We sell household appliances under our own brand and have them made under contract. We need a robot vacuum cleaner that also damp-wipes, for busy homes with pets.

1. Volume is 50,000 a year. It is a mid-priced product: cost matters a good deal, but the visible surfaces must look good.
2. The hard body is at most 380 mm across and 115 mm high, to pass under furniture.
3. Mass is at most 3.6 kg, with empty containers.
4. It works on hard floors and short carpet, among hair and loose cords, and crosses 12 mm door sills.
5. It drives at 0.25 m/s or faster and runs 75 minutes on a charge at normal cleaning power.
6. Suction is 1,500 Pa at full power.
7. It holds at least 300 ml of dust and 50 ml of water.
8. It maps rooms and cleans in lanes, by day or in the dark.
9. It stops at stairs, and when it is lifted.
10. It notices contact from ahead and from either side before the force reaches 10 N.
11. It uses our existing dock: 24 V, 0.6 A, with a 38 kHz infrared beacon. The dock's two sprung contacts are 66 mm apart, 44 mm behind the machine's foremost point, and work 8 to 13 mm above the floor.
12. The owner empties the bin, cleans the filter and frees the main brush of hair without tools. Worn brushes and the battery may need one screwdriver.
13. It meets IEC 60335-2-2, and its battery IEC 62133-2.

The maker is a contract manufacturer of small appliances. It has presses for metal and plastics, die casting, machining, rubber work, printing and painting, a tool room and electronics assembly. It has regular suppliers of motors, cells, bearings, springs and fasteners.

The designer's answer:

## What the limits mean

At 3.2 kg the machine weighs 31 N. The hardest moment for the drive is a 12 mm sill. The hardest space problem is the height: a dust bin, a fan and a sensor that sees all round must fit within 115 mm.

## Layout

| Choice | Taken | Alternative | Why it loses |
|---|---|---|---|
| Plan | round, 341 mm, axle in the middle | square front | at 380 mm its corners lie 269 mm from the centre, so it needs 537 mm to turn |
| Mapping | laser range finder in a turret | camera | needs light |
| Bin | in the middle, lifts out upward | rear drawer | the 70 mm blower moves to the middle, and dirt needs a passage at least 70 mm longer to get past it |
| Turret drive | motor beside it, round belt | motor below it | the motor is 20.5 mm long with its terminals and has 5 mm above the blower; the top rises from 102 to 117.5 mm |

From front to rear come the castor, battery, roller, bin, filter and blower, with the turret above the blower. A round body misses corners, so two side brushes sweep dirt inward.

## Wheels that stay on the floor

Each 70 mm wheel sits on a gear case that is also its swing arm. The arm lets the wheel drop 25 mm when the nose rides up. The spring gives an estimated 10 N at the tyre. Each wheel carries an estimated 11 to 13.5 N, depending on what brush and mop take, so the arm should rest on its upper stop and the body keep its height. With 1 N to spare at worst, both forces must be measured, and the spring softened if need be.

A 280 g steel bar over the castor puts the centre of mass an estimated 17 mm ahead of the axle. Without it that would be about 6.5 mm, and the wet tank at the tail would use up part of it.

| Axis | Needed | Available |
|---|---|---|
| Wheel | 13.5 N × 26.4 mm = 0.36 N m on a 12 mm edge | 0.5 N m peak through 63:1 |
| Roller | 2.3 N × 0.6 × 21 mm = 0.03 N m | 0.04 N m rated, 5.7:1 |
| Side brush | 3 tufts × 0.1 N (assumed) × 85 mm = 0.026 N m | 0.03 N m rated, 31:1 |
| Turret | bearing and belt drag, to be measured | 0.008 N m rated, 7.8:1 |

At 0.3 m/s the wheel motor turns at 82 × 63 = 5,170 rpm, within its 6,000. At peak the last wheel mesh carries 0.5 N m / 16.8 mm = 30 N. That is 30 / (4.8 × 0.8 × 0.3) = 26 MPa at the pinion's teeth. Moist PA6 yields at about 40 MPa; fatigue is to be tested. The overhung wheel loads its 688 bearing with 13.5 × 23.3 / 14.3 = 22 N, which is little for a ball bearing.

## Keeping the bristles down

Hood, roller, drive and guard form one head that floats on two trailing pins. The roller can go 2 mm down and 2.8 mm up; fixed, it would miss any hollow. Four bars across the mouth hold off the side brushes' tufts and cords that lie crosswise; the middle 80 mm stay open. The guard opens with two finger latches.

A folded rubber boot joins the head to the bin's bay. It must be very soft, or it carries the head.

## Bin and air path

The bin's faces lean 3.5°, so it wedges between two foam gaskets. An oval button draws back two latches, and a spring hat then lifts the bin 5.4 mm. The spring gives 1.85 N/mm × 10.1 mm = 19 N seated and 9 N when raised. A rubber flap keeps dirt in. The filter sits in a snap-on door.

## Feeling furniture

The bumper is a closed ring hung on five screws. It slides back 3.5 mm and swings 0.86° to each side about a pin at its tail, so blows from the side also reach one of two switches. A leaf spring returns it. The lower edge rises to 16 mm at the nose, and ramps and skids lead the body onto a sill.

## Damp wiping

A flat welded tank clips under the tail. Three felt wicks feed the cloth. This saves a pump, but nothing shuts the water off.

## Materials and processes

At 50,000 a year moulds pay for nearly every shape. They ask for drafted walls of mostly 2 to 3.4 mm, rounded inside corners, and slides where an opening, groove or barb faces sideways.

| Pieces | Material | Process |
|---|---|---|
| Chassis, bottom cover, ducts, wheel housings and hubs, hood, guard, deck, bin lid, tank | ABS | injection moulding |
| Top shell, bumper, turret foot and cap | PC-ABS | injection moulding |
| Bin tub, windows, keys | PC | injection moulding, polished |
| Gear cases, lidar base | PBT-GF30 | injection moulding |
| Gears | acetal, PA6 | injection moulding; the last mesh of each train pairs the two |
| Latches, castor fork, lidar rotor | acetal | injection moulding |
| Side brush hubs | PA6 | moulded over the tufts |
| Tyres | TPE | moulded over the hubs |
| Boot, tank plug | EPDM, silicone | pressed in a mould |
| Gaskets, mounts, flap, wicks | foam, EPDM, felt | die cutting |
| Roller core | ABS | extrusion |
| Bumper spring, charging pads | stainless steel, brass | stamping |
| Lidar pulley | brass | turning |
| Castor stem; weight | steel | cold heading; sawn bar |

## Bought parts and wiring

Motors, blower, range module, sensors, switches, bearings and the four-cell pack with its protection board are bought. The main board lies ahead of the bin with sockets along its edges. Leads run beside the bin to the rear, with slack loops at the wheel arms and the head. The top comes off with three plugs and the antenna's.

## Assembly and service

Small parts, castor and weight go into the chassis first, then brush drives, cleaning head, wheel modules, duct, blower, board and lidar. The top is built up with its bumper and screwed on from below. Bottom cover, battery, roller, guard, side brushes, tank and bin follow. Each side brush has one screw and the battery door two.

## Check against the brief

| Need | Verdict |
|---|---|
| 50,000 a year | not shown: moulds, dies and bought parts give nearly every piece, but the maker's cycle and assembly times are needed |
| Cost | not costed; needs the maker's quote |
| Visible surfaces | to be judged on moulded samples |
| 380 × 115 mm | met: 341 × 102 mm |
| 3.6 kg | met: 3.2 kg |
| 12 mm sill | to be tested: the nose clears it and the motors have the torque, but ramps must lift the lower parts. If both wheels meet the edge together, smooth tyres need a friction of 26.4 / 23 = 1.15, more than TPE can be trusted to give. So 16 grooves, 5 mm wide and 2.8 mm deep, run right across each tyre and hook onto the edge. They hold without friction on edges rounded to as much as 2.5 × 35 / 26.4 = 3.3 mm; grooves 2.6 mm wide would manage 1.7 mm. They may rumble on hard floors |
| Hair and cords | to be tested |
| Short carpet | to be tested without the tank; nothing lifts its wet cloth |
| 0.25 m/s | met: 0.30 m/s |
| 75 minutes | to be tested: 14.4 V × 3.4 Ah / 30 W = 98 minutes new, and 78 with a fifth of the capacity gone, which is so close that the 30 W must be measured; shorter at full suction. Cells of 2.6 Ah would give 37.4 Wh / 30 W = 75 minutes, with no reserve for ageing; those of 3.4 Ah cost more and charge longer |
| 1,500 Pa | to be tested at the mouth, where filter and ducts leave less than the blower's rating. That is 1,800 Pa, so a sixth may be lost; a blower of 1,500 Pa would have no reserve. If less than 1,500 Pa is measured there with the mouth closed, the rating must rise in the same ratio. At full suction the blower draws 27 W, where the smaller one would draw 20 W |
| 300 ml dust | met: about 335 ml of room; how full it packs is to be tested |
| 50 ml water | met: about 60 ml; flow to be tested |
| Mapping and lanes, also in the dark | to be tested; each of the four turret posts blocks the laser over about 10° and the camera over another 10° |
| Stairs, lifting | four floor sensors and two wheel-drop switches; to be tested |
| Contact below 10 N | to be tested; estimate 4 to 6 N, and more for a side blow near the tail, close to the pin. Missed at the turret: fixed, and 20.5 mm higher than the ring, it can strike an edge unsensed. It needs a movable cover with its own switch, which isn't in the model yet |
| Dock | contacts met: pads 16 × 20 mm centred on them, 10.6 mm up; the pack takes at most 16.8 V × 0.6 A = 10 W of the dock's 14.4 W; homing on the beacon to be tested |
| Care | met: bin, filter and roller without tools; side brushes and battery door with one screwdriver, since they share one 2.2 mm screw. With 2.9 mm screws the door could need a second |
| Standards | to be tested |

Weak spots, of which the first three stay open:
- At its lowest position the boot takes an estimated 57 to 85% of the head's weight, even in 30 to 40 Shore A. If too little is left for the bristles, it needs thinner walls.
- The bumper's pads and the castor's stem depend on silicone grease. Dry, the ring can stay aside after a side blow and the castor may not swivel. If they stick in trials, low-friction pads and a bush must go in.
- The wicks go on wetting the cloth while the machine stands still. That calls for a valve, unless the buyer, still to be asked, has owners remove the tank after each run.
- The steel bar is dead weight.

I won't release the design until the turret senses contact, the tyres have been tried on sills, and the 30 W and the suction at the mouth have been measured.

design.py (build123d, millimetres) builds the pieces and their assembly, and ends with product, the parts list, where each made piece names the folder of its shop programs. Its other words: bodies: what moves as one, the first standing still; joins: how the copies of a body hold; joints: a tree, each at 0 in the pose drawn; stops: copies that meet at the end of a range; couples: gears, screws, belts and cables; followers: pushed along until they touch; rolls: how it runs on the floor; springs: their two ends; cables: drawn only; order: each copy with the way it comes from, and how far; show: about six seconds of the product at work; along: threaded on before the wire is fixed; bends: pressed aside as the other moves; limbs: a latch, tab or flap that bends as part of its piece; yearly: how many are made in a year; spec: the ratings, loads, sizes and flows of such a product; drives: what moves each axis. Part 1 of 5:

FILE: design.py
"""Robot vacuum cleaner round, with a laser turret, a floating bumper ring and a lift-out bin. Forward is +y."""

import functools
import math

from build123d import *


SIDES = (-1, 1)  # left, right

# Mouldings and their screws
WALL = 2.5
CASE_WALL = 2  # gear cases, bin and ducts
DRAFT = 1
SHUT_OFF = 3  # where the halves of a mould slide onto each other
DEEP_DRAFT = 0.6  # ribs, towers and bores
CORNER_R, RIB_R = 1, 0.7  # inside corners between walls; those of thin walls, and the roots of ribs
PLAY = 0.2  # running play between mouldings
BOSS_D, PILOT_D, CLEAR_D = 6, 2.3, 3.3  # for 2.9 thread-forming screws
SMALL_BOSS_D, SMALL_PILOT_D, SMALL_CLEAR_D = 4.6, 1.85, 2.6  # for 2.2 thread-forming screws
PILOT_DEPTH = 8.6
EAR_R = 4.2
TOWER_D, TOWER_BORE = 9.6, 6.4  # hollow posts, at their top
CUP_H = 1.8  # rims that pilot one moulding on another

# Bumper ring
BODY_R = 170
RING_BOTTOM, RING_TOP = 12, 81.5
SKIRT_TOP = 19
NOSE_Z, NOSE_RISE = 16, (70, 150)  # the skirt's edge rises between these y, so that a 15 mm step passes under it
RING_WALL = 3.4
RING_LEAN = 0.7  # degrees
RIM_R, RIM_EDGE = 153.5, 7.5
WINDOW_Z0, WINDOW_Z1, WINDOW_END_Y = 31, 57, 23
WINDOW_T = 2
WINDOW_GATE, GATE_ROOM = (5, 0.8), 0.6  # the window's gate, and the room over it for its vestige
STRIP_Z0, STRIP_Z1, STRIP_ANGLE, STRIP_PROUD = 22, 29.6, 77, 0.8
STRIP_SUNK = 1.2
VENT_X, VENT_SIZE, VENT_Z = -68, (36, 2.5), (34, 39.5, 45, 50.5)  # exhaust slots
BUMP_TRAVEL, BUMP_PIVOT = 3.5, (0, -158)  # the ring slides back, and swings to either side about a pin in a slot at its tail
BUMP_STOP_ANGLE, BUMP_STOP_R = 56, 3  # round lugs of the top shell stop it on each shoulder and at the nose
HANGER_R, HANGER_ANGLES, HANGER_Z, HANGER_PAD_R = 159.5, (-82, 82, -125, 125), 71.6, 163.2  # bosses that hang the ring in the top shell
GLIDE_R, GLIDE_COUNT = 158, 12  # pads under the rim; they, the pin at the tail and the noses of the spring run in silicone grease
LEAF_T, LEAF_W, LEAF_Z, LEAF_BEND_R, LEAF_ARM_R = 0.8, 8, 60.5, 3.2, 5  # return spring
LEAF_ROOT, LEAF_KNEE, LEAF_NOSE_ANGLE = (20, 158), (160, 29), 52  # its bends: x and y; radius and bearing; where it meets the ring
LEAF_PEG_D, LEAF_FREE = 3.4, (8, 9, 2)  # root, knee and nose are so many degrees more open than the peg lets them be
LEAF_FOOT = (-5, 4)  # heel and toe, from the peg; the foot lies along the ring, so that it cannot slide out past the peg
LEAF_TAB_W, LEAF_TAB_Z, LEAF_TAB_END = 18, 70, 4
LEAF_SCREWS = [(-5, 150.5), (5, 150.5)]
BUMP_SWITCH_ANGLE, BUMP_SWITCH_TILT, BUMP_SWITCH_Z = 53, 8, 66.5  # the lever's tip; the case leans away from the ring

# Deck and top shell
DECK_Z, DECK_T, DECK_R = 82, 2, 147
SEAM_R, SEAM = 106.5, 0.5
PANEL_HALF, PANEL_ARC_R = 58, 685  # the bin's top: half its width and the radius of its long edges
SCOOP_HALF, SCOOP_FLAT, SCOOP_Y, SCOOP_DEPTH = 56, 43, 64, 6.5
SCOOP_ENDS = (56.5, 48.5)  # half its length under the deck, at the top and at its underside
OVAL = (37, 22)
KEY_PANEL, KEY_CORNER, KEY_Y, KEY_X = (33, 24), 8, 127, 7.6
SHELL_TOP = DECK_Z - DECK_T
SHELL_UNDER = SHELL_TOP - WALL
FLANGE_R, FLANGE_Z = 161.5, 77
LEDGE_Z = 77  # floor of the recess under the bin's top
SHELL_SCREWS = [(s * x, y) for x, y in ((77, 121), (122, -62), (84, -112)) for s in SIDES]
SHELL_SEAT_Z = 68
SHELL_RIB_ANGLES, SHELL_RIB_H = (32.5, 60, 80, 116, 143), 2.8
LEDGE_RIB_HALF, LEDGE_RIB_Z = 88, 71  # backs the top of the bay's wall
DECK_PEGS = [(-126, 0), (126, 12)]
KEY_BOARD, KEY_BOARD_Z, KEY_SCREW_X = (-27, 27, -21, 13), 69.6, 23  # its edges, from the keys' middle; its socket stands behind the keys
ANTENNA, ANTENNA_R, ANTENNA_ANGLE = (30, 10, 0.3), 125, -46
TACT_H, KEY_TRAVEL = 5, 0.25  # 6 x 6 tact switch
KEY_FLOAT, KEY_FOOT_Z = 0.3, SHELL_UNDER - 1.7  # a key rests on its switch, with this play under the shell

# Turret
TURRET_Y, TURRET_R, TURRET_TOP = -114, 50, 102
CAP_R, TURRET_FOOT_R, TURRET_WAIST_Z = 48, 46, 88
TURRET_HOLE_R = 38.5
TURRET_WINDOW_T, TURRET_REBATE = 2.8, 1.2  # the window's wall, and the height of its rebate for the foot's spigot
TURRET_POST_R, TURRET_POST_ANGLES = 42, (-50, 50, -115, 115)

# Chassis
FLOOR_Z, FLOOR_T = 11, 3
FLOOR_TOP = FLOOR_Z + FLOOR_T
ROOT_Z = FLOOR_TOP - 0.05  # the radii at the roots of walls, ribs and towers run out just within the floor
CHASSIS_R, RAMP, RIM_Z, WALL_Z = 161, 9.5, 35, 55
LOW_BOSS_Z, RIB_Z, RIB_T = 22, 20, 1.8
CROSS_RIBS = [(29, 160, -112), (29, 160, -84), (0, 81, -30), (33, 81, -5), (41, 160, 84), (41, 160, 106)]  # from x, to x, at y, on each side
LONG_RIBS = [(-48, 9, 33), (-160, -46, 81.6), (-160, -40, 122), (76, 160, 77)]  # from y, to y, at x, on each side
COVER_R, COVER_Y = 151, -57  # bottom cover
SKID_X, SKID_Z, SKID_Y = 21.2, 4.5, (114, 121, 135, 147)  # ramps that lift the castor onto a step
COVER_SCREWS = [(s * x, y) for x, y in ((66, -30), (96, 10), (66, 112)) for s in SIDES]
TAIL_SKID, TAIL_SKID_H = (45, -142), 1.5  # two pads that take the tail on a slope or a jolt
WEIGHT, WEIGHT_Y, WEIGHT_SCREW_X = (88, 28, 15), 126, 33  # steel over the castor: it brings the centre of mass 17 ahead of the axle

# Sprues on faces that lie on another piece, which has a recess for their vestige
CHASSIS_SPRUE, COVER_SPRUE, SHELL_SPRUE = (0, -36), (0, -22), (0, 75)
INLAY_SPRUE, FOOT_SPRUE = (0, TURRET_POST_R), (TURRET_POST_R, 0)  # from the turret's axis
SPRUE_RECESS = 0.7

# Gears: module, teeth of pinion and wheel, profile shift of the pinion
BACKLASH = 0.08  # modules a gear
WHEEL_STAGES = [(0.5, 12, 48, 0.35), (0.6, 12, 54, 0.35), (0.8, 12, 42, 0.35)]  # 63 to 1
BRUSH_STAGES = [(0.5, 12, 72, 0.35), (0.6, 10, 52, 0.4)]  # 31 to 1
ROLLER_STAGES = [(0.6, 12, 46, 0.35), (0.8, 21, 31, 0)]  # 5.7 to 1
PINION_W, POM_GRIP, BRASS_GRIP = 4, 0.05, 0.015  # pressed onto the motors' shafts
GEAR_PIN_D, GEAR_SEAT, GEAR_BORE = 2, 1.98, 2.15  # ISO 2338 pins
WHEEL_FIRST_Z, WHEEL_SECOND_Z, BRUSH_FIRST_Z, ROLLER_FIRST_Z = (4.4, 7.6), (8.2, 11.8), (6.9, 9.4), (8, 11.4)  # faces of the cluster gears' wheels
END_PLAY, WEB_GATE_R = 0.15, 4.5  # at each end of a cluster gear; its gate lies clear of the bosses that it runs on
CASE_DEPTH = 12.8  # from a case's back to its cover
SHAFT_D, SHAFT_FLATS, STUB_D = 8, 6, 6  # output shafts
BEARING_688 = (8, 16, 5)  # bore, outside, width
BEARING_Z = -3  # in a gear case

# Motors: can diameter and length, boss diameter and height, shaft diameter and length, screw distance and thread
WHEEL_MOTOR = (24.4, 30.8, 6.4, 1.7, 2, 8.5, 17, 2)  # size 370
BRUSH_MOTOR = (24.4, 18, 6.4, 1.7, 2, 8, 17, 2)  # size 320
ROLLER_MOTOR = (27.7, 37.8, 10, 2, 2.3, 12, 16, 2.5)  # size 385
LIDAR_MOTOR = (32, 17.5, 6.4, 1.7, 2, 9, 22, 2.5)  # size 500
TAB_L, MOTOR_TAPPED = 3, 3.6  # a motor's terminals and the room for its screws

# Wheel modules; places in an arm are (forward, up) from the axle
WHEEL_R, WHEEL_W, HUB_R, TRACK = 35, 16, 30.6, 240
TREAD_COUNT, TREAD_DEPTH, TREAD_GAP = 16, 2.8, 5  # grooves right across the tyre, which hook onto a sill's edge
ARM_X = TRACK / 2 + WHEEL_W / 2 + 1.5
ARM_PIVOT, ARM_MOTOR, ARM_PEG = (50, -11), (45, 22), (24, 33)
ARM_GEAR_ANGLE, ARM_DROP = 15, 28
ARM_SCREWS = [(38, -9.5), (30, 24), (-21.3, 0)]
PEG_D, PEG_EAR_R = 3.6, 4.5
PIVOT_D, PIVOT_L, PIVOT_X, BARREL_X = 4, 55, 94.2, 101
PIN_BRIDGE = 3.2  # so much of the pivot pin's inner end lies under a bridge
FINGER_R, FINGER_BEAD = 11, 3  # the fin that trips the drop switch
STOP_LUG, STOP_X, STOP_HALF = (5.5, 7), 144.9, 5.5  # a lug on the arm's cover lands on a pedestal in the well
WELL_X0, WELL_X1, WELL_Y0, WELL_Y1 = 110.5, 147, -39, 58
FENDER_R, FENDER_T, FENDER_ANGLES = 36.2, 1.4, (-27, 55)  # shields the motor from what the tyre throws
SPRING_POST, SPRING_Z, SPRING_SLOT_Z = (138, -62), 44, (41, 56)  # the spring's rear hook, and its way through the well's wall
SPRING_D, SPRING_WIRE, SPRING_COILS = 7, 0.7, 52  # 0.19 N/mm: with its initial tension 10 N at the tyre, 8 at 8 of drop and 4 at the end
HOUSING_SCREWS = [(103, -5), (153.6, 22)]

# Side brushes
BRUSH_X, BRUSH_Y, BRUSH_R = 102, 94, 84.5
BRUSH_ANGLES = (72, -8)  # of a tuft, left and right
TUFT_ROOT_W, TUFT_TIP_W = 3.6, 9.5
BRUSH_Z, BRUSH_ARM_R, BRUSH_ARM_H = 4, 27, 3.6
BRUSH_SHAFT_D, BRUSH_FLATS = 6.5, 4.8
BRUSH_SCREW_Z, BRUSH_WEB = 6, 1.5  # the screw's head lies within the hub
BRUSH_CASE_DEPTH = 11.6
BRUSH_EARS = [(10, -24), (10, 24)]
BRUSH_LID_SCREWS = [(35, -17), (35, 17), (-19.4, 0)]

# Cleaning head: the roller with its hood, guard and drive floats on two trailing pins, and its weight presses the bristles onto the floor
ROLLER_Y, ROLLER_Z, ROLLER_R = 40, 21, 21
ROLLER_X0, ROLLER_L, ROLLER_CAP = -71, 150, 6
CORE_R, CORE_HEX, STRIP_SLOT, STRIP_FOOT_R = 11.5, 11, 2, 8
TUFT_COUNT, TUFT_W = 17, 4.8  # along the roller
TUNNEL_R, TUNNEL_X0, TUNNEL_X1, HOOD_Z = 22, -72, 84.5, 17
THROAT_HALF, THROAT_Y, THROAT_TOP, SPOUT_Y, INLET, INLET_Z = 31, 24, 60, 19.5, (54, 14), 50
BOOT_T, BOOT_GRIP = 0.8, 0.4  # a soft EPDM, 30 to 40 Shore A, which the head's weight flexes down to its stop
FLOAT_Y, FLOAT_PIN_D, FLOAT_PIN_END, FLOAT_ARM_Z, FLOAT_RISE = -22, 5, 93, 27, 2.6  # the pins lie at HOOD_Z; it rises by so many degrees
FLOAT_LUG_X, FLOAT_LUG_W, FLOAT_LUG_Y = 51, 14, 73  # two lugs move between the floor and a washer
FLOAT_GAP = 0.7  # round it in the floor
ROLLER_TRAIN_LEAN = 17
ROLLER_CASE_EARS = [(13, -24), (9, 26.5)]
ROLLER_COVER_SCREWS = [(6, -17.2), (6, 17.2), (47.4, 0)]
BLOCK_W, BLOCK_L, BLOCK_ROOM = 12, 8, 4.9  # bearing block at the idle end, and how far the roller slides to come off its drive
GUARD_Z, GUARD_MOUTH, GUARD_KNEE_Z, GUARD_SLOPE = 5, 14.8, 10.8, 40  # its lowest edge, half its opening there, and where its sides turn upright
GUARD_BARS, GUARD_BAR = (1, 3, 13, 15), (2, 3)  # after these tufts bars cross the mouth, which keep the side brushes and cords out of it
GUARD_TONGUE, STIRRUP_Z = (10, 2.6, 2), 13  # two tongues at its front edge lie in stirrups of the hood
GUARD_LATCH_X, GUARD_LATCH_Y, GUARD_LATCH_T, GUARD_BARB, GUARD_LATCH_SWING = (30, 34, 51, 60), 14.2, 1.8, 0.8, 4  # two finger latches at its rear edge: root, arm and hook

# Bin and air path
BIN_HALF, BIN_Y0, BIN_Y1, BIN_Z0, BIN_Z1 = 80, -52, 10.5, 23.5, 69  # at its top edge
BIN_LEAN = 3.5  # degrees, so that it wedges onto both gaskets
BIN_SCREWS = [(s * 86, y) for s in SIDES for y in (-32, 7.8)]
BIN_OPENING_X, BIN_OPENING_Y = 93, 12.6  # edges of the top shell's opening; the latches catch under those at the sides
BIN_OVERTRAVEL, BIN_POP = 0.6, 5.4  # it can be pushed so far past its latches, and its ejector lifts it so far
BAY_WALL_Y, BAY_SIDE_Z, KERB_Y, KERB_Z = 12.2, 67.5, (8.4, 10.2), 24  # the walls that close the bin's bay
EJECTOR_Y, EJECTOR_R, EJECTOR_SCREW_X, EJECTOR_SEAT_Z, EJECTOR_EAR_T = -4, 9, 15.5, 12.8, 1.5
EJECTOR_SPRING = (14, 1, 2.5, 19)  # diameter, wire, coils and free length: 19 N, and 9 N with the bin lifted
FLAP, FLAP_Z, FLAP_ROOT, FLAP_SWING = (62, 22, 0.5), 51.5, 4, 55  # the non-return flap inside the inlet, stuck on along its top
DOOR, DOOR_Z, DOOR_FLANGE, FILTER_T = (124, 32), 45, 1.5, 9
DOOR_BARB, DOOR_BARB_W, DOOR_EAR_X = 0.35, 8, 77
GASKET_T, GASKET_GAP, GASKET_W = 3, 2.1, 4  # soft foam, 4 kPa when so squeezed
LATCH_W, LATCH_H, LATCH_TRAVEL, LATCH_OVERLAP = 7, 3.8, 3, 1.8
LATCH_TAIL, LATCH_RAMP_X, LATCH_HEEL = 8.2, 10.2, (89.6, 68.2)  # x of its inner end and of the ramp that the button works; x and z of the heel under its nose
LATCH_SPRING_X, LATCH_SPRING_L, LATCH_SPRING_D, LATCH_WIRE = 40, 14, 3.6, 0.4
BUTTON_FOOT_Z, BUTTON_WALL, GUIDE_Y, GUIDE_BORE, GUIDE_FLOOR_Z = 78.2, 1.6, -4.4, 6.3, 56.4  # a stem guides the button in a socket of the roof

DUCT_HALF, DUCT_BACK, DUCT_TOP, PLENUM_HALF, PLENUM_BACK, PLENUM_TOP = 66, -69, 64.5, 27, -133, 27
FAN_Y, FAN_Z, FAN_H, FAN_R, FAN_INLET = -109, 30, 18, 35, 30
FAN_LUGS = [(-41, 8), (35, 27), (31, -32)]  # from the fan's axis
MOUNT_T, MOUNT_GAP, SHOULDER_D = 2, 1.7, 4.2  # rubber washers under the blower, free and as its shoulder screws leave them
DUCT_SCREWS = [(-18, -76), (18, -76)]
EXHAUST_X, EXHAUST_Y, NOZZLE_HALF = -38, -132, 11  # the blower's outlet
EXHAUST_WALL_X, EXHAUST_WALL_Y, EXHAUST_TOP, EXHAUST_SCREW = -35, -115, 54, (-68, -112)  # the duct from there to the slots
EXHAUST_FOAM, EXHAUST_TURN, EXHAUST_R, EXHAUST_Z = (56, 31, 6), 154.5, 149.5, 38.5  # a muffler before the exhaust slots
DUCT_GASKET_T, DUCT_Z = 2, FLOOR_TOP + 1.4

# Lidar
LIDAR_Z, LIDAR_MOTOR_X = 60, 56
LIDAR_SCREWS = [(-48, -84), (50, -84), (-52, -112), (52, -137)]
LIDAR_BEARING, LIDAR_BEARING_Z = (30, 42, 7), 64  # size 6806
BELT_D, BELT_Z, BIG_PULLEY, SMALL_PULLEY, PULLEY_FACES, PULLEY_GRIP = 1.2, 67.5, 70, 9, (-3, 2), 0.02
ROTOR_Z, HEAD_R, HEAD_TOP, OPTICS_Z, BASELINE = 73, 36.5, 98.8, 92, 50
MODULE_Z, MODULE_SCREWS, HEAD_SCREWS = 83, [(-17, -10), (17, -10)], [(0, -26), (0, 26)]
VANE_R, VANE_COUNT = 29.3, 15  # encoder ring

# Castor, battery, tank and small electric parts
CASTOR_Y, CASTOR_TRAIL, CASTOR_R, CASTOR_W, CASTOR_RIM_W = 131, 6, 9, 14, 12.8
CASTOR_WELL_R, CASTOR_ROOF, CASTOR_BOSS_TOP, STEM_D, STEM_Z = 18.5, 29, 38, 4, 20.5  # the stem and the fork's collar run in silicone grease
PACK, PACK_X, PACK_Y, BAY, BAY_ROOF = (70, 37, 37), -3.5, 87, (79, 39), 53  # four 18650 cells
PACK_SOCKET, PACK_SOCKET_AT, PACK_RIB_Y = (5.6, 12), (35, 77), (86.5, 99)  # the pack is unplugged inside its bay
DOOR_SCREWS = [(s * 47, 96) for s in SIDES]
PAD_X, PAD_Y, PAD, PAD_T, PAD_TAB_W, PAD_CORNER = 33, 127, (16, 20), 0.4, 5, 1.5
TANK_R, TANK_Y, TANK_Z, TANK_WALL, TANK_RAMP = 140, -63, 2.2, 1.6, 30  # its front is a ramp that rides over a sill
TANK_BEAD, TANK_TAB, TANK_PEG, TANK_PEG_D = 0.35, (28, 20, 2.4), (64, -98), 5  # energy director; pull tab; two pegs that take the cloth's drag
HOOK_R, HOOK_ANGLES, HOOK_W, HOOK_T, HOOK_BARB, HOOK_RELEASE = 144, (-131, 131, 180), 10, 1.5, 0.8, 50
TANK_FILL, TANK_FILL_D, TANK_VENT, MEMBRANE_D = (100, -84), 10, (-100, -84), 8
TANK_WICKS, WICK_D, WICK_H = [(x, -96) for x in (-60, 0, 60)], 6, 3  # felt plugs meter the water into the cloth
TAPE_T, TAPE_W = 0.6, 9
PLUG_SQUEEZE, TONGUE_T = 0.25, 0.6
CLIFF_R, CLIFF_ANGLES, CLIFF, CLIFF_LUG = 144, (-60, -22, 22, 60), (16, 8), 9
EYE_R, EYE_LUG, EYE_Z, DOCK_EYE_ANGLES, WALL_EYE_ANGLE = 151, 9, 51, (-13, 13), 60
SPEAKER_AT, SPEAKER_D, SPEAKER_H = (-96.5, -52), 20, 4
ROCKER_AT, ROCKER_CUT, ROCKER_WELL, ROCKER_Z = (95.6, -45), (13.5, 8.5), (20, 15), 15.5  # in a well, out of a sill's reach
SWITCH, SWITCH_HOLES, SWITCH_HINGE, SWITCH_LEVER, SWITCH_LIFT = (12.8, 6.5, 5.8), 6.5, (-5.4, 5.3), 10.8, 12.5
SWITCH_PIN_D, SWITCH_BOSS_D, SWITCH_PILOT_D = 1.85, 4, 1.6  # a pin in one hole, a 1.9 thread-forming screw in the other
SWITCH_PRESSED = 6.1  # the lever's top above the holes; it is 7.8 when free, and trips at 6.8
BOARD_Z, BOARD_T, BOARD_HALF, BOARD_Y0, BOARD_Y1 = 62, 1.6, 84, 68, 132
BOARD_SCREWS = [(s * x, y) for x, y in ((32, 90), (52, 114)) for s in SIDES]
REAR_SOCKETS = {"roller": -26, "speaker": -16, "drop": -7, "keys": 4.5, "lidar": 18.5, "blower": 32, "pads": 42.5, "switch": 51.5, "battery": 65}  # x
CHANNEL_X, CHANNEL_Z, CROSS_Y = 88, 64, -74  # the cable ways beside the bin and behind the fan's duct
COMPUTER_AT = (-2, 118.5)  # the mapping computer on the main board
SIDE_SOCKETS, FRONT_SOCKET_X = {"wheel": 78, "brush": 90.5, "sensors": 102}, 43  # y on each side; x on each side


def bearing_point(r, angle, centre=(0, 0)):
    """The place r from centre, at an angle from straight ahead toward the right."""
    return centre[0] + r * math.sin(math.radians(angle)), centre[1] + r * math.cos(math.radians(angle))


def polar(r, angle, centre=(0, 0)):
    return centre[0] + r * math.cos(math.radians(angle)), centre[1] + r * math.sin(math.radians(angle))


def heading(a, b):
    return math.degrees(math.atan2(b[1] - a[1], b[0] - a[0]))


def slope(angle):
    return math.tan(math.radians(angle))


def centre_distance(stage):
    return stage[0] * (stage[1] + stage[2]) / 2


def third_corner(a, to_a, b, to_b):
    """The place at to_a from a and to_b from b, on the right of the way from a to b."""
    span = math.dist(a, b)
    return polar(to_a, heading(a, b) - math.degrees(math.acos((to_a**2 + span**2 - to_b**2) / (2 * to_a * span))), a)


def mesh_angles(stages, axes, output_angle=0):
    """The angle of each gear of a train, motor first, at which all teeth are in mesh."""
    angles = [output_angle]
    for (_, pinion, wheel, _), driver, driven in reversed(list(zip(stages, axes, axes[1:]))):
        way = heading(driven, driver)
        angles.insert(0, way + 180 + (180 - (angles[0] - way) * wheel) / pinion)
    return angles


def ring_radius(z):
    return BODY_R - (z - SKIRT_TOP) * slope(RING_LEAN)


def ring_inside(z):
    return ring_radius(z) - RING_WALL


def bin_face(side, z):
    """The y of the bin's front (1) or rear (-1) face at a height."""
    return (BIN_Y1 if side > 0 else BIN_Y0) - side * (BIN_Z1 - z) * slope(BIN_LEAN)


def bin_plane(side, z, out=0):
    """A plane that faces away from the bin, this far out from its front or rear face."""
    return Plane((0, bin_face(side, z), z), x_dir=(1, 0, 0), z_dir=(0, side, -slope(BIN_LEAN))).offset(out)


# Sizes that follow from those above
ARM_GEAR = polar(centre_distance(WHEEL_STAGES[2]), ARM_GEAR_ANGLE)
ARM_AXES = [ARM_MOTOR, third_corner(ARM_GEAR, centre_distance(WHEEL_STAGES[1]), ARM_MOTOR, centre_distance(WHEEL_STAGES[0])), ARM_GEAR, (0, 0)]
ARM_MOTOR_TURN = heading(ARM_AXES[1], ARM_MOTOR) + 90
BRUSH_AXES = [(sum(map(centre_distance, BRUSH_STAGES[k:])), 0) for k in range(3)]
ROLLER_AXES = [(sum(map(centre_distance, ROLLER_STAGES[k:])), 0) for k in range(3)]
PIVOT_Y, PIVOT_Z = ARM_PIVOT[0], WHEEL_R + ARM_PIVOT[1]
PIN_TOP = PIVOT_Z + PIVOT_D / 2 + 0.05
FINGER_Y, FINGER_Z = polar(FINGER_R, 90 + ARM_DROP, (PIVOT_Y, PIVOT_Z))  # with the arm dropped
FINGER_BACK_Y = FINGER_Y - FINGER_BEAD / 2
STOP_Y, STOP_LUG_Z = polar(math.dist(ARM_PIVOT, ARM_GEAR), heading(ARM_PIVOT, ARM_GEAR) + ARM_DROP, (PIVOT_Y, PIVOT_Z))  # with the arm dropped
DROP_SWITCH = (WELL_X0 - 9.5, FINGER_BACK_Y - SWITCH_PRESSED, FINGER_Z - SWITCH[2] / 2)
HOUSING_ROOF = WHEEL_R + ARM_PEG[1] + PEG_EAR_R
SPRING_ENDS = (SPRING_POST[1], SPRING_Z), (ARM_PEG[0], WHEEL_R + ARM_PEG[1])  # the middles of screw and peg, seen along x
SPRING_LEAN = heading(*SPRING_ENDS)
SPRING_HOOKS = polar(-SHOULDER_D / 2, SPRING_LEAN, SPRING_ENDS[0]), polar(PEG_D / 2, SPRING_LEAN, SPRING_ENDS[1])
ARM_SPRING_L = math.dist(*SPRING_HOOKS)  # inside its hooks
SHOULDER_L = CASE_WALL + MOUNT_GAP
HOOD_END = TUNNEL_X0 - WALL
HOOD_R, HOOD_X1 = TUNNEL_R + CASE_WALL, TUNNEL_X1 + WALL
FLOAT_DROP = math.degrees((HOOD_Z - FLOOR_TOP) / (FLOAT_LUG_Y - FLOAT_Y))
FLOAT_STOP_Z = HOOD_Z + CASE_WALL + (FLOAT_LUG_Y - FLOAT_Y) * slope(FLOAT_RISE)
FLOAT_PIN_TOP = HOOD_Z + FLOAT_PIN_D / 2 + 0.1
FLOAT_PIN_SCREW, FLOAT_STOP_SCREW = (FLOAT_PIN_END + BOSS_D / 2 + 0.6, FLOAT_Y), (FLOAT_LUG_X, FLOAT_LUG_Y + BOSS_D / 2 + 0.5)
BAY_WALL_FRONT = BAY_WALL_Y + CASE_WALL
EJECTOR_FOOT_Z = EJECTOR_SEAT_Z + BIN_OVERTRAVEL
EJECTOR_STOP_Z = EJECTOR_FOOT_Z + EJECTOR_EAR_T + BIN_POP
EJECTOR_SPRING_L = BIN_Z0 - 1.8 - EJECTOR_SEAT_Z
WEIGHT_Z = CASTOR_ROOF + WALL
BUMP_SWING = math.degrees(BUMP_TRAVEL / slope(BUMP_STOP_ANGLE) / -BUMP_PIVOT[1])
BUMP_STOPS = {a: ring_inside(FLANGE_Z - WALL) - BUMP_TRAVEL * math.cos(math.radians(a)) - BUMP_STOP_R for a in (-BUMP_STOP_ANGLE, 0, BUMP_STOP_ANGLE)}  # the radius of each lug's middle
LEAF_PEG = bearing_point(BUMP_STOPS[BUMP_STOP_ANGLE], BUMP_STOP_ANGLE)
LEAF_NOSE = bearing_point(ring_inside(LEAF_Z + LEAF_W / 2) + 0.4, LEAF_NOSE_ANGLE)
LEAF_SOLE = bearing_point(BUMP_STOPS[BUMP_STOP_ANGLE] - (LEAF_PEG_D + LEAF_T + 0.15) / 2, BUMP_STOP_ANGLE)  # where the foot rests on the peg
LEAF_CORNERS = [LEAF_ROOT, bearing_point(*LEAF_KNEE), LEAF_NOSE, *[polar(reach, -BUMP_STOP_ANGLE, LEAF_SOLE) for reach in LEAF_FOOT]]  # the middle of its right arm
HANGERS = [*[bearing_point(HANGER_R, a) for a in HANGER_ANGLES], BUMP_PIVOT]
TANK_HOOKS = [(*bearing_point(HOOK_R, a), -a) for a in HOOK_ANGLES]
TANK_RIM_Z = FLOOR_Z - TANK_WALL - TANK_BEAD
TURRET_POSTS = [bearing_point(TURRET_POST_R, a, (0, TURRET_Y)) for a in TURRET_POST_ANGLES]
EYE_SCREWS = [bearing_point(EYE_R - EYE_LUG, a) for a in (*DOCK_EYE_ANGLES, WALL_EYE_ANGLE)]
CLIFF_SCREWS = [bearing_point(CLIFF_R - CLIFF_LUG, a) for a in CLIFF_ANGLES]
KEY_SCREWS = [(s * KEY_SCREW_X, KEY_Y) for s in SIDES]
FAN_SCREWS = [(x, FAN_Y + y) for x, y in FAN_LUGS]
BRUSH_SCREWS = [(s * (BRUSH_X - u), BRUSH_Y + v) for s in SIDES for u, v in BRUSH_EARS]
HOOK_CATCH_Z = LOW_BOSS_Z + 0.05
ROOF_TOP = BIN_Z1 + CASE_WALL
LATCH_Z = ROOF_TOP + 0.1
TUB_OUTSIDE = [(0, FLOOR_Z), (CHASSIS_R - RAMP, FLOOR_Z), (CHASSIS_R - 0.3, FLOOR_Z + RAMP), (CHASSIS_R, RIM_Z)]  # the chassis's section up to its rim
ROLLER_FRAME = Location(Plane((HOOD_END, ROLLER_Y, ROLLER_Z), x_dir=(0, *bearing_point(1, ROLLER_TRAIN_LEAN)), z_dir=(-1, 0, 0)))


def both(places):
    return [(s * x, y) for s in SIDES for x, y in places]


def at(x=0, y=0, z=0, turn=0, flip=False):
    """A place, turned about z; flip stands the piece on its head."""
    return Location((x, y, z), (0, 0, turn)) * Rotation(180 * flip, 0, 0)


def in_arm(side, place=(0, 0), z=0, turn=0, flip=False):
    """A place in the left or right wheel arm, whose z points outward along the axle."""
    return Location(Plane((side * ARM_X, 0, WHEEL_R), x_dir=(0, 1, 0), z_dir=(side, 0, 0))) * at(place[0], side * place[1], z, side * turn, flip)


def in_brush(side, place=(0, 0), z=0, turn=0, flip=False):
    """A place in the left or right brush drive, whose x points toward the robot's middle."""
    return at(side * BRUSH_X, BRUSH_Y, LOW_BOSS_Z, 90 + 90 * side) * at(*place, z, turn, flip)


def in_roller_case(place=(0, 0), z=0, turn=0, flip=False):
    return ROLLER_FRAME * at(*place, z, turn, flip)


def on_roller(x, turn=0, flip=False):
    """A place on the roller's axis, with z to the right and x up."""
    return Location(Plane((x, ROLLER_Y, ROLLER_Z), x_dir=(0, 0, 1), z_dir=(1, 0, 0))) * at(turn=turn, flip=flip)


def switch_place(side, x, y, z, turn=0):
    """A microswitch lying flat with its lever's tip outward; the left one is turned over."""
    return at(side * x, y, z, -side * turn) * (Location() if side > 0 else Location((0, 0, SWITCH[2]), (0, 180, 0)))


DROP_SWITCHES = [switch_place(s, *DROP_SWITCH) for s in SIDES]
LEVER_TIP = polar(0.15, SWITCH_LIFT + 90, polar(SWITCH_LEVER, SWITCH_LIFT, SWITCH_HINGE))
BUMP_SWITCH_TURN = BUMP_SWITCH_ANGLE - BUMP_SWITCH_TILT
BUMP_SWITCH_AT = polar(-math.hypot(*LEVER_TIP), heading((0, 0), LEVER_TIP) - BUMP_SWITCH_TURN, bearing_point(ring_inside(BUMP_SWITCH_Z + SWITCH[2]) - 0.1, BUMP_SWITCH_ANGLE))
BUMP_SWITCHES = [switch_place(s, *BUMP_SWITCH_AT, BUMP_SWITCH_Z, BUMP_SWITCH_TURN) for s in SIDES]


def switch_holes(places, *ends):
    """The places of the switches' inner (-1) and outer (1) holes."""
    return [tuple((place * Pos(end * SWITCH_HOLES / 2, 0)).position)[:2] for place in places for end in ends]


# Outlines


def rect(x0, x1, y0, y1, r=0):
    with BuildSketch() as outline:
        with Locations(((x0 + x1) / 2, (y0 + y1) / 2)):
            RectangleRounded(abs(x1 - x0), abs(y1 - y0), r) if r else Rectangle(abs(x1 - x0), abs(y1 - y0))
    return outline.face()


def centred(size, centre=(0, 0), r=0, grow=0):
    return rect(centre[0] - size[0] / 2 - grow, centre[0] + size[0] / 2 + grow, centre[1] - size[1] / 2 - grow, centre[1] + size[1] / 2 + grow, r)


def disc(r, centre=(0, 0)):
    with BuildSketch() as outline:
        with Locations(centre):
            Circle(r)
    return outline.face()


def polygon(*corners):
    """A corner is (x, y), or (x, y, r) if it is rounded."""
    with BuildSketch() as outline:
        Polygon(*[corner[:2] for corner in corners], align=None)
        for x, y, r in [corner for corner in corners if len(corner) == 3]:
            fillet(outline.vertices().sort_by_distance((x, y, 0))[0], r)
    return outline.face()


def hull(*circles, grow=0):
    """The outline drawn taut round circles (centre, radius), which are given anticlockwise."""
    rounds = [(c, r + grow) for c, r in circles]
    ways = [heading(a, b) - math.degrees(math.acos((ra - rb) / math.dist(a, b))) for (a, ra), (b, rb) in zip(rounds, rounds[1:] + rounds[:1])]
    with BuildSketch() as outline:
        with BuildLine():
            for k, (centre, r) in enumerate(rounds):
                after, after_r = rounds[(k + 1) % len(rounds)]
                middle = ways[k - 1] + (ways[k] - ways[k - 1]) % 360 / 2
                ThreePointArc(polar(r, ways[k - 1], centre), polar(r, middle, centre), polar(r, ways[k], centre))
                Line(polar(r, ways[k], centre), polar(after_r, ways[k], after))
        make_face()
    return outline.face()


def two_flats(d, across):
    with BuildSketch() as outline:
        Circle(d / 2)
        Rectangle(d + 1, across, mode=Mode.INTERSECT)
    return outline.face()


def barrel(grow=0):
    """The outline of the bin's top."""
    with BuildSketch() as outline:
        Circle(SEAM_R + grow)
        for s in SIDES:
            with Locations((0, s * (PANEL_ARC_R - PANEL_HALF))):
                Circle(PANEL_ARC_R + grow, mode=Mode.INTERSECT)
    return outline.face()


def teeth(module, count, shift):
    """An involute spur gear of 20 degrees, with a tooth on +x."""
    pitch_r, pressure = module * count / 2, math.radians(20)
    base_r, root_r = pitch_r * math.cos(pressure), pitch_r + module * (shift - 1.25)
    tip_r = pitch_r + module * (shift + (0.85 if count < 14 else 1))
    start_r = max(base_r, root_r)

    def half(r):
        roll = math.acos(min(base_r / r, 1))
        return math.degrees((math.pi / 2 + 2 * shift * math.tan(pressure) - BACKLASH) / count + math.tan(pressure) - pressure - math.tan(roll) + roll)

    edges = []
    for k in range(count):
        middle = 360 * k / count
        for s in SIDES:
            edges.append(Edge.make_three_point_arc(*[polar(r, middle + s * half(r)) for r in (start_r, (start_r + tip_r) / 2, tip_r)]))
            if start_r > root_r:
                edges.append(Edge.make_line(polar(root_r, middle + s * half(start_r)), polar(start_r, middle + s * half(start_r))))
        edges.append(Edge.make_line(polar(tip_r, middle - half(tip_r)), polar(tip_r, middle + half(tip_r))))
        edges.append(Edge.make_line(polar(root_r, middle + half(start_r)), polar(root_r, middle + 360 / count - half(start_r))))
    face = Face(Wire(edges))
    return face if face.normal_at().Z > 0 else -face


def pinion_teeth(stage):
    return teeth(stage[0], stage[1], stage[3])


def wheel_teeth(stage):
    return teeth(stage[0], stage[2], -stage[3])


# Features, added to the part that is being built


def inner_edges(builder):
    """The edges round the foot of a block that stands on a plate."""
    return [edge for face in builder.faces() for wire in face.inner_wires() for edge in wire.edges()]


def slab(outlines, z0, z1, taper=0, mode=Mode.ADD, plane=Plane.XY, root_r=0, end_r=0):
    """Extrudes outlines from z0, where they have their size, to z1, narrowing by the taper. root_r blends their flanks into the face that they stand on; end_r rounds their far edges."""
    start, way, blocks = plane.offset(z0), plane.z_dir * math.copysign(1, z1 - z0), []
    for outline in outlines if isinstance(outlines, list) else [outlines]:
        with BuildPart(mode=Mode.PRIVATE) as block:
            extrude(start * outline, abs(z1 - z0), dir=way)
            if taper:
                draft([f for f in block.faces() if abs(f.normal_at().dot(way)) < 0.01], Plane(start.origin, z_dir=way), taper)
            if end_r:
                fillet(block.faces().sort_by(Axis(start.origin, way))[-1].edges(), end_r)
            if root_r:
                ground = extrude(start * disc(2 * BODY_R), 1, dir=-way)
                fillet([edge for edge in inner_edges(block) if edge.length > FLOOR_T], root_r)  # a wall's narrow ends stay square
                add(ground, mode=Mode.SUBTRACT)
        blocks.append(block.part)
    return add(blocks, mode=mode)


def pocket(outlines, z0, z1, taper=0, plane=Plane.XY, floor_r=0):
    return slab(outlines, z0, z1, taper, Mode.SUBTRACT, plane, end_r=floor_r)


def posts(places, root, end, d, taper=DEEP_DRAFT, mode=Mode.ADD):
    """Round posts, d across at their free end and wider toward their root."""
    height, foot = abs(end - root), (Align.CENTER, Align.CENTER, Align.MIN)
    with Locations(*[at(x, y, root, flip=end < root) for x, y in places]):
        if taper:
            return Cone(d / 2 + height * slope(taper), d / 2, height, align=foot, mode=mode)
        return Cylinder(d / 2, height, align=foot, mode=mode)


def rooted_posts(places, root, end, d, r=RIB_R, taper=DEEP_DRAFT, end_r=0):
    """Such posts with a radius at their root."""
    return slab([disc(d / 2 + abs(end - root) * slope(taper), place) for place in places], root, end, taper, root_r=r, end_r=end_r)


def holes(places, mouth, floor, d, taper=0):
    return posts(places, mouth, floor, d, taper, Mode.SUBTRACT)


def pilots(places, mouth, floor, d=PILOT_D):
    """Drafted holes for thread-forming screws, d across at their mouth."""
    return holes(places, mouth, floor, d - 2 * abs(floor - mouth) * slope(DEEP_DRAFT), DEEP_DRAFT)


def turned(*section, mode=Mode.ADD, centre=(0, 0), sweep=360, start=0):
    """Revolves a section of (radius, z) corners about an upright axis."""
    return revolve(at(*centre, turn=start) * (Plane.XZ * polygon(*section)), Axis((*centre, 0), (0, 0, 1)), sweep, mode=mode)


def tube(inside, outside, z0, z1, mode=Mode.ADD, centre=(0, 0)):
    return turned((inside / 2, z0), (outside / 2, z0), (outside / 2, z1), (inside / 2, z1), mode=mode, centre=centre)


def lead_in(d, z, way, centre=(0, 0), size=0.4):
    """Chamfers the mouth of a bore that opens up (1) or down (-1)."""
    return turned((0, z), (d / 2 + size, z), (d / 2 - 0.1, z - way * (size + 0.1)), (0, z - way * (size + 0.1)), mode=Mode.SUBTRACT, centre=centre)


O = [(0, 0)]  # a feature on the piece's own axis


# Bumper


@functools.cache
def ring_solid(inset=0):
    """All that lies within the bumper's outer face (0) or its inner face (RING_WALL)."""
    top = RING_TOP - (WALL if inset else 0)
    with BuildPart() as solid:
        with BuildSketch(Plane.XZ) as section:
            Polygon((0, SKIRT_TOP), (BODY_R - inset, SKIRT_TOP), (ring_radius(top) - inset, top), (0, top), align=None)
            fillet(section.vertices().group_by(Axis.Y)[-1].sort_by(Axis.X)[-1], RIM_EDGE - inset)
        revolve(axis=Axis.Z)
    return solid.part


def window_band(grow=0, proud=0):
    """The window, or with grow its recess: bevelled edges and round ends."""
    z0, z1, bevel = WINDOW_Z0 - grow, WINDOW_Z1 + grow, slope(6)
    half = (z1 - z0) / 2 + 0.4
    with BuildPart() as band:
        turned((ring_radius(z0) - WINDOW_T, z0 + WINDOW_T * bevel), (ring_radius(z0) + proud, z0 - proud * bevel),
               (ring_radius(z1) + proud, z1 + proud * bevel), (ring_radius(z1) - WINDOW_T, z1 - WINDOW_T * bevel), sweep=180)
        side_view = hull(((WINDOW_END_Y - grow + half, (z0 + z1) / 2), half), ((2 * BODY_R, (z0 + z1) / 2), half))
        slab(side_view, -2 * BODY_R, 2 * BODY_R, mode=Mode.INTERSECT, plane=Plane.YZ)
    return band.part


def make_bumper():
    under = RING_TOP - WALL
    with BuildPart() as bumper:
        add(ring_solid())
        add(ring_solid(RING_WALL), mode=Mode.SUBTRACT)
        turned((0, under), (RIM_R, under), (RIM_R + 0.1, RING_TOP - 0.6), (RIM_R + 0.7, RING_TOP), (0, RING_TOP), mode=Mode.SUBTRACT)
        posts(HANGERS, under + 1, HANGER_Z, BOSS_D)
        pilots(HANGERS, HANGER_Z, HANGER_Z + PILOT_DEPTH)
        posts([polar(GLIDE_R, 360 * (k + 0.5) / GLIDE_COUNT) for k in range(GLIDE_COUNT)], under + 1, FLANGE_Z + 0.1, 2.4, DRAFT)
        add(window_band(0.1, 1), mode=Mode.SUBTRACT)
        gate_floor = ring_radius(WINDOW_Z1) - WINDOW_GATE[1] - GATE_ROOM
        pocket(centred((WINDOW_GATE[0], 0), (0, WINDOW_Z1), 0.4, GATE_ROOM), -gate_floor, -BODY_R, -SHUT_OFF, Plane.XZ)  # the seam is wider over the window's gate
        groove_r = ring_radius(STRIP_Z1) - STRIP_SUNK
        turned((groove_r, STRIP_Z0), (groove_r + 2, STRIP_Z0 - 0.3), (groove_r + 2, STRIP_Z1 + 0.3), (groove_r, STRIP_Z1),
               mode=Mode.SUBTRACT, sweep=2 * STRIP_ANGLE + 0.2, start=90 - STRIP_ANGLE - 0.1)
        eyes = [centred((20 * math.cos(math.radians(a)), 14), (bearing_point(BODY_R - 3, a)[0], EYE_Z - 6), 2) for a in (*DOCK_EYE_ANGLES, WALL_EYE_ANGLE)]
        for eye, angle in zip(eyes, (*DOCK_EYE_ANGLES, WALL_EYE_ANGLE)):  # openings behind the window
            y = bearing_point(BODY_R - 3, angle)[1]
            pocket(eye, -y - 14, -y + 14, DRAFT, Plane.XZ)
        pocket([centred(VENT_SIZE, (VENT_X, z), 1, 0.2) for z in VENT_Z], BODY_R - 5, BODY_R - 30, DEEP_DRAFT, Plane.XZ)
    return bumper.part


def make_bumper_skirt():
    inner = BODY_R - RING_WALL - 0.1
    with BuildPart() as skirt:
        with BuildSketch(Plane.XZ) as section:
            Polygon((CHASSIS_R + 3.3, NOSE_Z), (inner, NOSE_Z), (inner + 0.1, RING_BOTTOM), (BODY_R - 0.1, RING_BOTTOM), (BODY_R, SKIRT_TOP), (inner, SKIRT_TOP),
                    (inner - 0.1, SKIRT_TOP + 2), (inner - 1.3, SKIRT_TOP + 2), (inner - 1.4, SKIRT_TOP), (CHASSIS_R + 3.2, SKIRT_TOP), align=None)
            fillet(section.vertices().group_by(Axis.Y)[0].sort_by(Axis.X)[-1], 2.2)
        revolve(axis=Axis.Z)
        rise = polygon((NOSE_RISE[0], RING_BOTTOM), (NOSE_RISE[0], 0), (BODY_R + 1, 0), (BODY_R + 1, NOSE_Z), (NOSE_RISE[1], NOSE_Z))
        pocket(rise, -BODY_R - 1, BODY_R + 1, plane=Plane.YZ)
    return skirt.part


def make_bumper_window():
    with BuildPart() as window:
        add(window_band())
    return window.part


def make_bumper_strip():
    inner, outer = ring_radius(STRIP_Z1) - STRIP_SUNK, ring_radius(STRIP_Z0) + STRIP_PROUD
    with BuildPart() as strip:
        turned((inner, STRIP_Z0), (outer, STRIP_Z0), (outer - 0.1, STRIP_Z1 - 0.6), (outer - 0.7, STRIP_Z1), (inner, STRIP_Z1), sweep=2 * STRIP_ANGLE, start=90 - STRIP_ANGLE)
    return strip.part


def make_bumper_spring():
    """A leaf with two arms. Each has its foot behind a peg and its nose at the ring's shoulder, so that it pushes the ring home and no further; its tab is screwed under the top shell."""
    front, back, top, end = LEAF_ROOT[1] + LEAF_T / 2, LEAF_ROOT[1] - LEAF_T / 2, LEAF_Z + LEAF_W / 2, LEAF_SCREWS[0][1] - LEAF_TAB_END
    with BuildPart() as leaf:
        with BuildLine(Plane.XY.offset(LEAF_Z)) as middle:
            FilletPolyline(*[(-x, y) for x, y in reversed(LEAF_CORNERS)], *LEAF_CORNERS, radius=LEAF_ARM_R + LEAF_T / 2)
        with BuildSketch(Plane(middle.wire() @ 0, x_dir=(0, 0, 1), z_dir=middle.wire() % 0)):
            Rectangle(LEAF_W, LEAF_T)
        sweep(path=middle.wire())
        with BuildSketch(Plane.YZ) as tab:
            Polygon((front, top), (front, LEAF_TAB_Z), (end, LEAF_TAB_Z), (end, LEAF_TAB_Z - LEAF_T), (back, LEAF_TAB_Z - LEAF_T), (back, top), align=None)
            fillet(tab.vertices().sort_by_distance((front, LEAF_TAB_Z, 0))[0], LEAF_BEND_R + LEAF_T)
            fillet(tab.vertices().sort_by_distance((back, LEAF_TAB_Z - LEAF_T, 0))[0], LEAF_BEND_R)
        extrude(amount=LEAF_TAB_W / 2, both=True)
        holes(LEAF_SCREWS, LEAF_TAB_Z, top, SMALL_CLEAR_D)
    return leaf.part


# Top shell, deck and keys


def scoop_outline(side, grow):
    """A finger scoop in plan; it is open toward the bin's top."""
    run = (SCOOP_HALF - SCOOP_FLAT) / (SCOOP_Y - PANEL_HALF + 2)
    foot, tip = PANEL_HALF - 12, SCOOP_Y + grow
    wide = SCOOP_FLAT + grow * (math.hypot(1, run) - run)
    with BuildSketch() as outline:
        Polygon(*[(side * x, side * y) for x, y in ((wide + run * (tip - foot), foot), (wide, tip), (-wide, tip), (-wide - run * (tip - foot), foot))], align=None)
        fillet(outline.vertices().group_by(Axis.Y)[-1 if side > 0 else 0], 12 + grow)
    return outline.face()


def key_opening(grow):
    return centred(KEY_PANEL, (0, KEY_Y), KEY_CORNER + grow, grow)

def hanger_slots(grow):
    """A window for all the places to which each hanger's boss can go, and the slot that guides the pin at the tail."""
    r, windows = BOSS_D / 2 + PLAY, []
    for hanger in HANGERS[:-1]:
        swung = [polar(math.dist(BUMP_PIVOT, hanger), heading(BUMP_PIVOT, hanger) + s * BUMP_SWING, BUMP_PIVOT) for s in SIDES]
        windows.append(hull(*[(p, r + PLAY) for p in (*swung, (hanger[0], hanger[1] - BUMP_TRAVEL))], grow=grow))
    x, y = BUMP_PIVOT
    return [*windows, hull(((x, y - 2 * BUMP_TRAVEL), r), ((x, y - PLAY + 0.05), r), grow=grow)]


def shell_openings():
    """The opening for the bin and those for the two scoops."""
    with BuildSketch() as opening:
        add(rect(-BIN_OPENING_X, BIN_OPENING_X, -PANEL_HALF - 5, BIN_OPENING_Y, 3))
        add(barrel(SEAM), mode=Mode.INTERSECT)
        for side in SIDES:
            add(scoop_outline(side, 2.4) & rect(-SCOOP_HALF - 8, SCOOP_HALF + 8, side * (PANEL_HALF - 7), side * 2 * PANEL_HALF))
    return list(opening.faces())


def make_top_shell():
    flange_under, ledge_under = FLANGE_Z - WALL, LEDGE_Z - CASE_WALL
    with BuildPart() as shell:
        slab(rect(-LEDGE_RIB_HALF, LEDGE_RIB_HALF, BAY_WALL_FRONT + 0.1, BAY_WALL_FRONT + 1.7), ledge_under, LEDGE_RIB_Z, DEEP_DRAFT)
        turned((0, SHELL_TOP), (DECK_R - 0.3, SHELL_TOP), (DECK_R, SHELL_TOP - 1), (RIM_R - 0.5, FLANGE_Z), (FLANGE_R - 0.1, FLANGE_Z),
               (FLANGE_R, flange_under), (RIM_R - 1, flange_under), (DECK_R - 3.5, SHELL_UNDER), (0, SHELL_UNDER))
        slab(barrel(SEAM + WALL), SHELL_UNDER, ledge_under, DRAFT)
        pocket(barrel(SEAM), SHELL_TOP, LEDGE_Z)
        pads = [*[(slot & disc(HANGER_PAD_R)).face() for slot in hanger_slots(2.2)],
                *[hull((bearing_point(RIM_R + BUMP_STOP_R, a), BUMP_STOP_R), (bearing_point(r, a), BUMP_STOP_R)) for a, r in BUMP_STOPS.items()]]
        slab(pads, flange_under, HANGER_Z + PLAY)
        slab([(slot & disc(RIM_R)).face() for slot in hanger_slots(2.2) if slot & disc(RIM_R)], flange_under, FLANGE_Z - 0.5)
        posts(both([LEAF_PEG]), HANGER_Z + PLAY, LEAF_Z - LEAF_W / 4, LEAF_PEG_D)
        slab([at(turn=90 + s * a) * rect(SEAM_R + 1, DECK_R + 1, -0.7, 0.7) for s in SIDES for a in SHELL_RIB_ANGLES], SHELL_UNDER + 1, SHELL_UNDER - SHELL_RIB_H, DEEP_DRAFT)
        posts(SHELL_SCREWS, SHELL_UNDER, SHELL_SEAT_Z, BOSS_D)
        posts(EYE_SCREWS, SHELL_UNDER + 1, EYE_Z + 2, BOSS_D - 0.2)
        posts(KEY_SCREWS, SHELL_UNDER, KEY_BOARD_Z + BOARD_T, SMALL_BOSS_D)
        posts(LEAF_SCREWS, FLANGE_Z, LEAF_TAB_Z, SMALL_BOSS_D)
        posts(switch_holes(BUMP_SWITCHES, *SIDES), flange_under, BUMP_SWITCH_Z + SWITCH[2], SWITCH_BOSS_D)
        posts(switch_holes(BUMP_SWITCHES, 1), flange_under, BUMP_SWITCH_Z + SWITCH[2] - 4, SWITCH_PIN_D)
        pilots(switch_holes(BUMP_SWITCHES, -1), BUMP_SWITCH_Z + SWITCH[2], FLANGE_Z, SWITCH_PILOT_D)
        pilots(SHELL_SCREWS, SHELL_SEAT_Z, SHELL_UNDER + 0.5)
        pilots(EYE_SCREWS, EYE_Z + 2, SHELL_UNDER - 1)
        pilots(KEY_SCREWS, KEY_BOARD_Z + BOARD_T, SHELL_UNDER + 0.5, SMALL_PILOT_D)
        pilots(LEAF_SCREWS, LEAF_TAB_Z, FLANGE_Z - 0.8, SMALL_PILOT_D)
        holes(TURRET_POSTS + DECK_PEGS[:1], SHELL_TOP, SHELL_UNDER, CLEAR_D)
        pocket(hull(*[((DECK_PEGS[1][0] + s, DECK_PEGS[1][1]), CLEAR_D / 2) for s in SIDES]), SHELL_TOP, SHELL_UNDER)
        pocket(key_opening(PLAY), SHELL_TOP, SHELL_UNDER)
        pocket(hanger_slots(0.03), FLANGE_Z, HANGER_Z, DEEP_DRAFT)
        pocket([*shell_openings(), disc(TURRET_HOLE_R, (0, TURRET_Y))], SHELL_TOP, flange_under - 1, DEEP_DRAFT)
    return shell.part


def make_deck_ring():
    with BuildPart() as deck:
        turned((SEAM_R + SEAM / 2, SHELL_TOP), (DECK_R, SHELL_TOP), (DECK_R, DECK_Z - 0.8), (DECK_R - 0.8, DECK_Z), (SEAM_R + SEAM / 2, DECK_Z), start=-90)
        posts(DECK_PEGS, SHELL_TOP, SHELL_UNDER, CLEAR_D - 0.4, 0)
        pocket([key_opening(PLAY), disc(TURRET_HOLE_R, (0, TURRET_Y))], DECK_Z, SHELL_TOP)
        holes(TURRET_POSTS[2:], DECK_Z, SHELL_TOP, CLEAR_D)
        holes([(FOOT_SPRUE[0], TURRET_Y + FOOT_SPRUE[1])], DECK_Z, DECK_Z - SPRUE_RECESS, 4)
    return deck.part


def inlay(side):
    """The part of the deck ahead of (1) or behind (-1) the bin, with its finger scoop."""
    floor = DECK_Z - SCOOP_DEPTH
    with BuildPart() as plate:
        loft([Plane.XY.offset(SHELL_TOP) * scoop_outline(side, 1.2), Plane.XY.offset(floor - 1.8) * scoop_outline(side, -2.6)])
        slab(disc(SEAM_R - SEAM / 2), SHELL_TOP, DECK_Z)
        fillet(inner_edges(plate), CORNER_R)
        ends = [polygon((s * SCOOP_ENDS[0], SHELL_TOP), (s * SCOOP_ENDS[1], floor - 1.8), (s * SEAM_R, floor - 1.8), (s * SEAM_R, SHELL_TOP)) for s in SIDES]
        pocket(ends, -BODY_R, BODY_R, plane=Plane.XZ)  # the scoop's walls end in a land, not in a feather edge
        with BuildPart(mode=Mode.SUBTRACT) as scoop:
            loft([Plane.XY.offset(DECK_Z) * scoop_outline(side, 0), Plane.XY.offset(floor) * scoop_outline(side, -3.9)])
            fillet(scoop.faces().sort_by(Axis.Z)[0].edges(), CORNER_R)
        pocket(barrel(SEAM / 2 + 0.1), DECK_Z, floor - 2, SHUT_OFF)
        split(bisect_by=Plane.XZ, keep=Keep.BOTTOM if side > 0 else Keep.TOP)
        if side < 0:
            holes([(0, TURRET_Y)], DECK_Z, SHELL_TOP, 2 * TURRET_HOLE_R)
            holes(TURRET_POSTS[:2], DECK_Z, SHELL_TOP, CLEAR_D)
        else:
            holes([SHELL_SPRUE], SHELL_TOP, SHELL_TOP + SPRUE_RECESS, 7)
    return plate.part


def make_front_inlay():
    return inlay(1)


def make_rear_inlay():
    return inlay(-1)


def key_outline(grow, gap):
    with BuildSketch() as outline:
        add(rect(gap, KEY_PANEL[0] / 2 + grow, -KEY_PANEL[1] / 2 - grow, KEY_PANEL[1] / 2 + grow))
        fillet(outline.vertices().group_by(Axis.X)[-1], KEY_CORNER + grow)
    return outline.face()


def make_key():
    """The right key; turned half round it is the left one."""
    foot, top, wall = KEY_FOOT_Z, DECK_Z + 0.1, 1.5
    with BuildPart() as key:
        slab(key_outline(0, 0.2), top, foot, -DEEP_DRAFT)
        fillet(key.faces().sort_by(Axis.Z)[-1].edges(), 0.4)
        slab(key_outline(1.3, 0.5), foot, SHELL_UNDER - KEY_FLOAT)
        pocket(key_outline(0.1 - wall, wall + 0.1), foot, top - wall, DRAFT, floor_r=RIB_R)
        posts([(KEY_X, 0)], top - wall, KEY_BOARD_Z + BOARD_T + TACT_H, 2.4)
    return key.part


# Turret, built about its own axis


def turret_posts():
    return [bearing_point(TURRET_POST_R, a) for a in TURRET_POST_ANGLES]


def make_turret_foot():
    waist = TURRET_R - 0.6
    with BuildPart() as foot:
        turned((TURRET_HOLE_R, DECK_Z), (TURRET_FOOT_R, DECK_Z), (waist, TURRET_WAIST_Z), (waist - 1.9, TURRET_WAIST_Z), (waist - 2, TURRET_WAIST_Z + 1),
               (waist - 3.1, TURRET_WAIST_Z + 1), (waist - 3.2, TURRET_WAIST_Z - 1), (TURRET_FOOT_R - 0.6, DECK_Z + 2, RIB_R), (TURRET_HOLE_R, DECK_Z + 2))
        holes(turret_posts(), DECK_Z + 2, DECK_Z, CLEAR_D)
        holes([INLAY_SPRUE], DECK_Z, DECK_Z + SPRUE_RECESS, 4)
    return foot.part


def make_turret_window():
    """Its two faces are parallel, so that the laser's beam leaves it level."""
    waist, seat, brim = TURRET_R - 0.6, TURRET_TOP - DECK_T, TURRET_TOP - 1.2
    lean, rebate = (TURRET_R - waist) / (brim - TURRET_WAIST_Z), TURRET_WAIST_Z + TURRET_REBATE
    inside = [(waist - TURRET_WINDOW_T + lean * (z - TURRET_WAIST_Z), z) for z in (seat, rebate)]
    with BuildPart() as window:
        turned((waist - 1.8, TURRET_WAIST_Z), (waist, TURRET_WAIST_Z), (TURRET_R, brim), (TURRET_R - 0.7, TURRET_TOP - 0.3), (CAP_R + 0.45, TURRET_TOP - 0.3),
               (CAP_R + 0.4, seat), *inside, (waist - 1.85, rebate))
    return window.part


def make_turret_cap():
    under = TURRET_TOP - DECK_T
    with BuildPart() as cap:
        slab(disc(CAP_R), under, TURRET_TOP)
        chamfer(cap.faces().sort_by(Axis.Z)[-1].edges(), 0.4)
        posts(turret_posts(), under, DECK_Z + 2, BOSS_D - 0.2)
        pilots(turret_posts(), DECK_Z + 2, under)
    return cap.part


# Bin


def make_bin_top():
    under, skirt = DECK_Z - WALL, LEDGE_Z + BIN_OVERTRAVEL
    with BuildPart() as top:
        slab(barrel(-SEAM / 2), skirt, DECK_Z, DRAFT)
        fillet(top.faces().sort_by(Axis.Z)[-1].edges(), 0.5)
        pocket(barrel(-SEAM / 2 - 1.8), skirt, under, DRAFT)
        posts(BIN_SCREWS, under, ROOF_TOP, BOSS_D)
        pilots(BIN_SCREWS, ROOF_TOP, under + 0.4)
        slab(centred(OVAL, r=OVAL[1] / 2 + 1.4, grow=1.7), under, BUTTON_FOOT_Z, DRAFT)
        slab([rect(s * (OVAL[0] / 2 + 1), s * (BIN_OPENING_X - 2), -0.7, 0.7) for s in SIDES], under, LATCH_Z + LATCH_H + 0.1, DEEP_DRAFT)  # keep the latches and their springs down
        slab([rect(s * 45 - 0.65, s * 45 + 0.65, -PANEL_HALF + 6, PANEL_HALF - 6) for s in SIDES], under, BUTTON_FOOT_Z, DEEP_DRAFT)
        pocket(centred(OVAL, r=OVAL[1] / 2, grow=0.3), BUTTON_FOOT_Z, DECK_Z, DEEP_DRAFT)
    return top.part
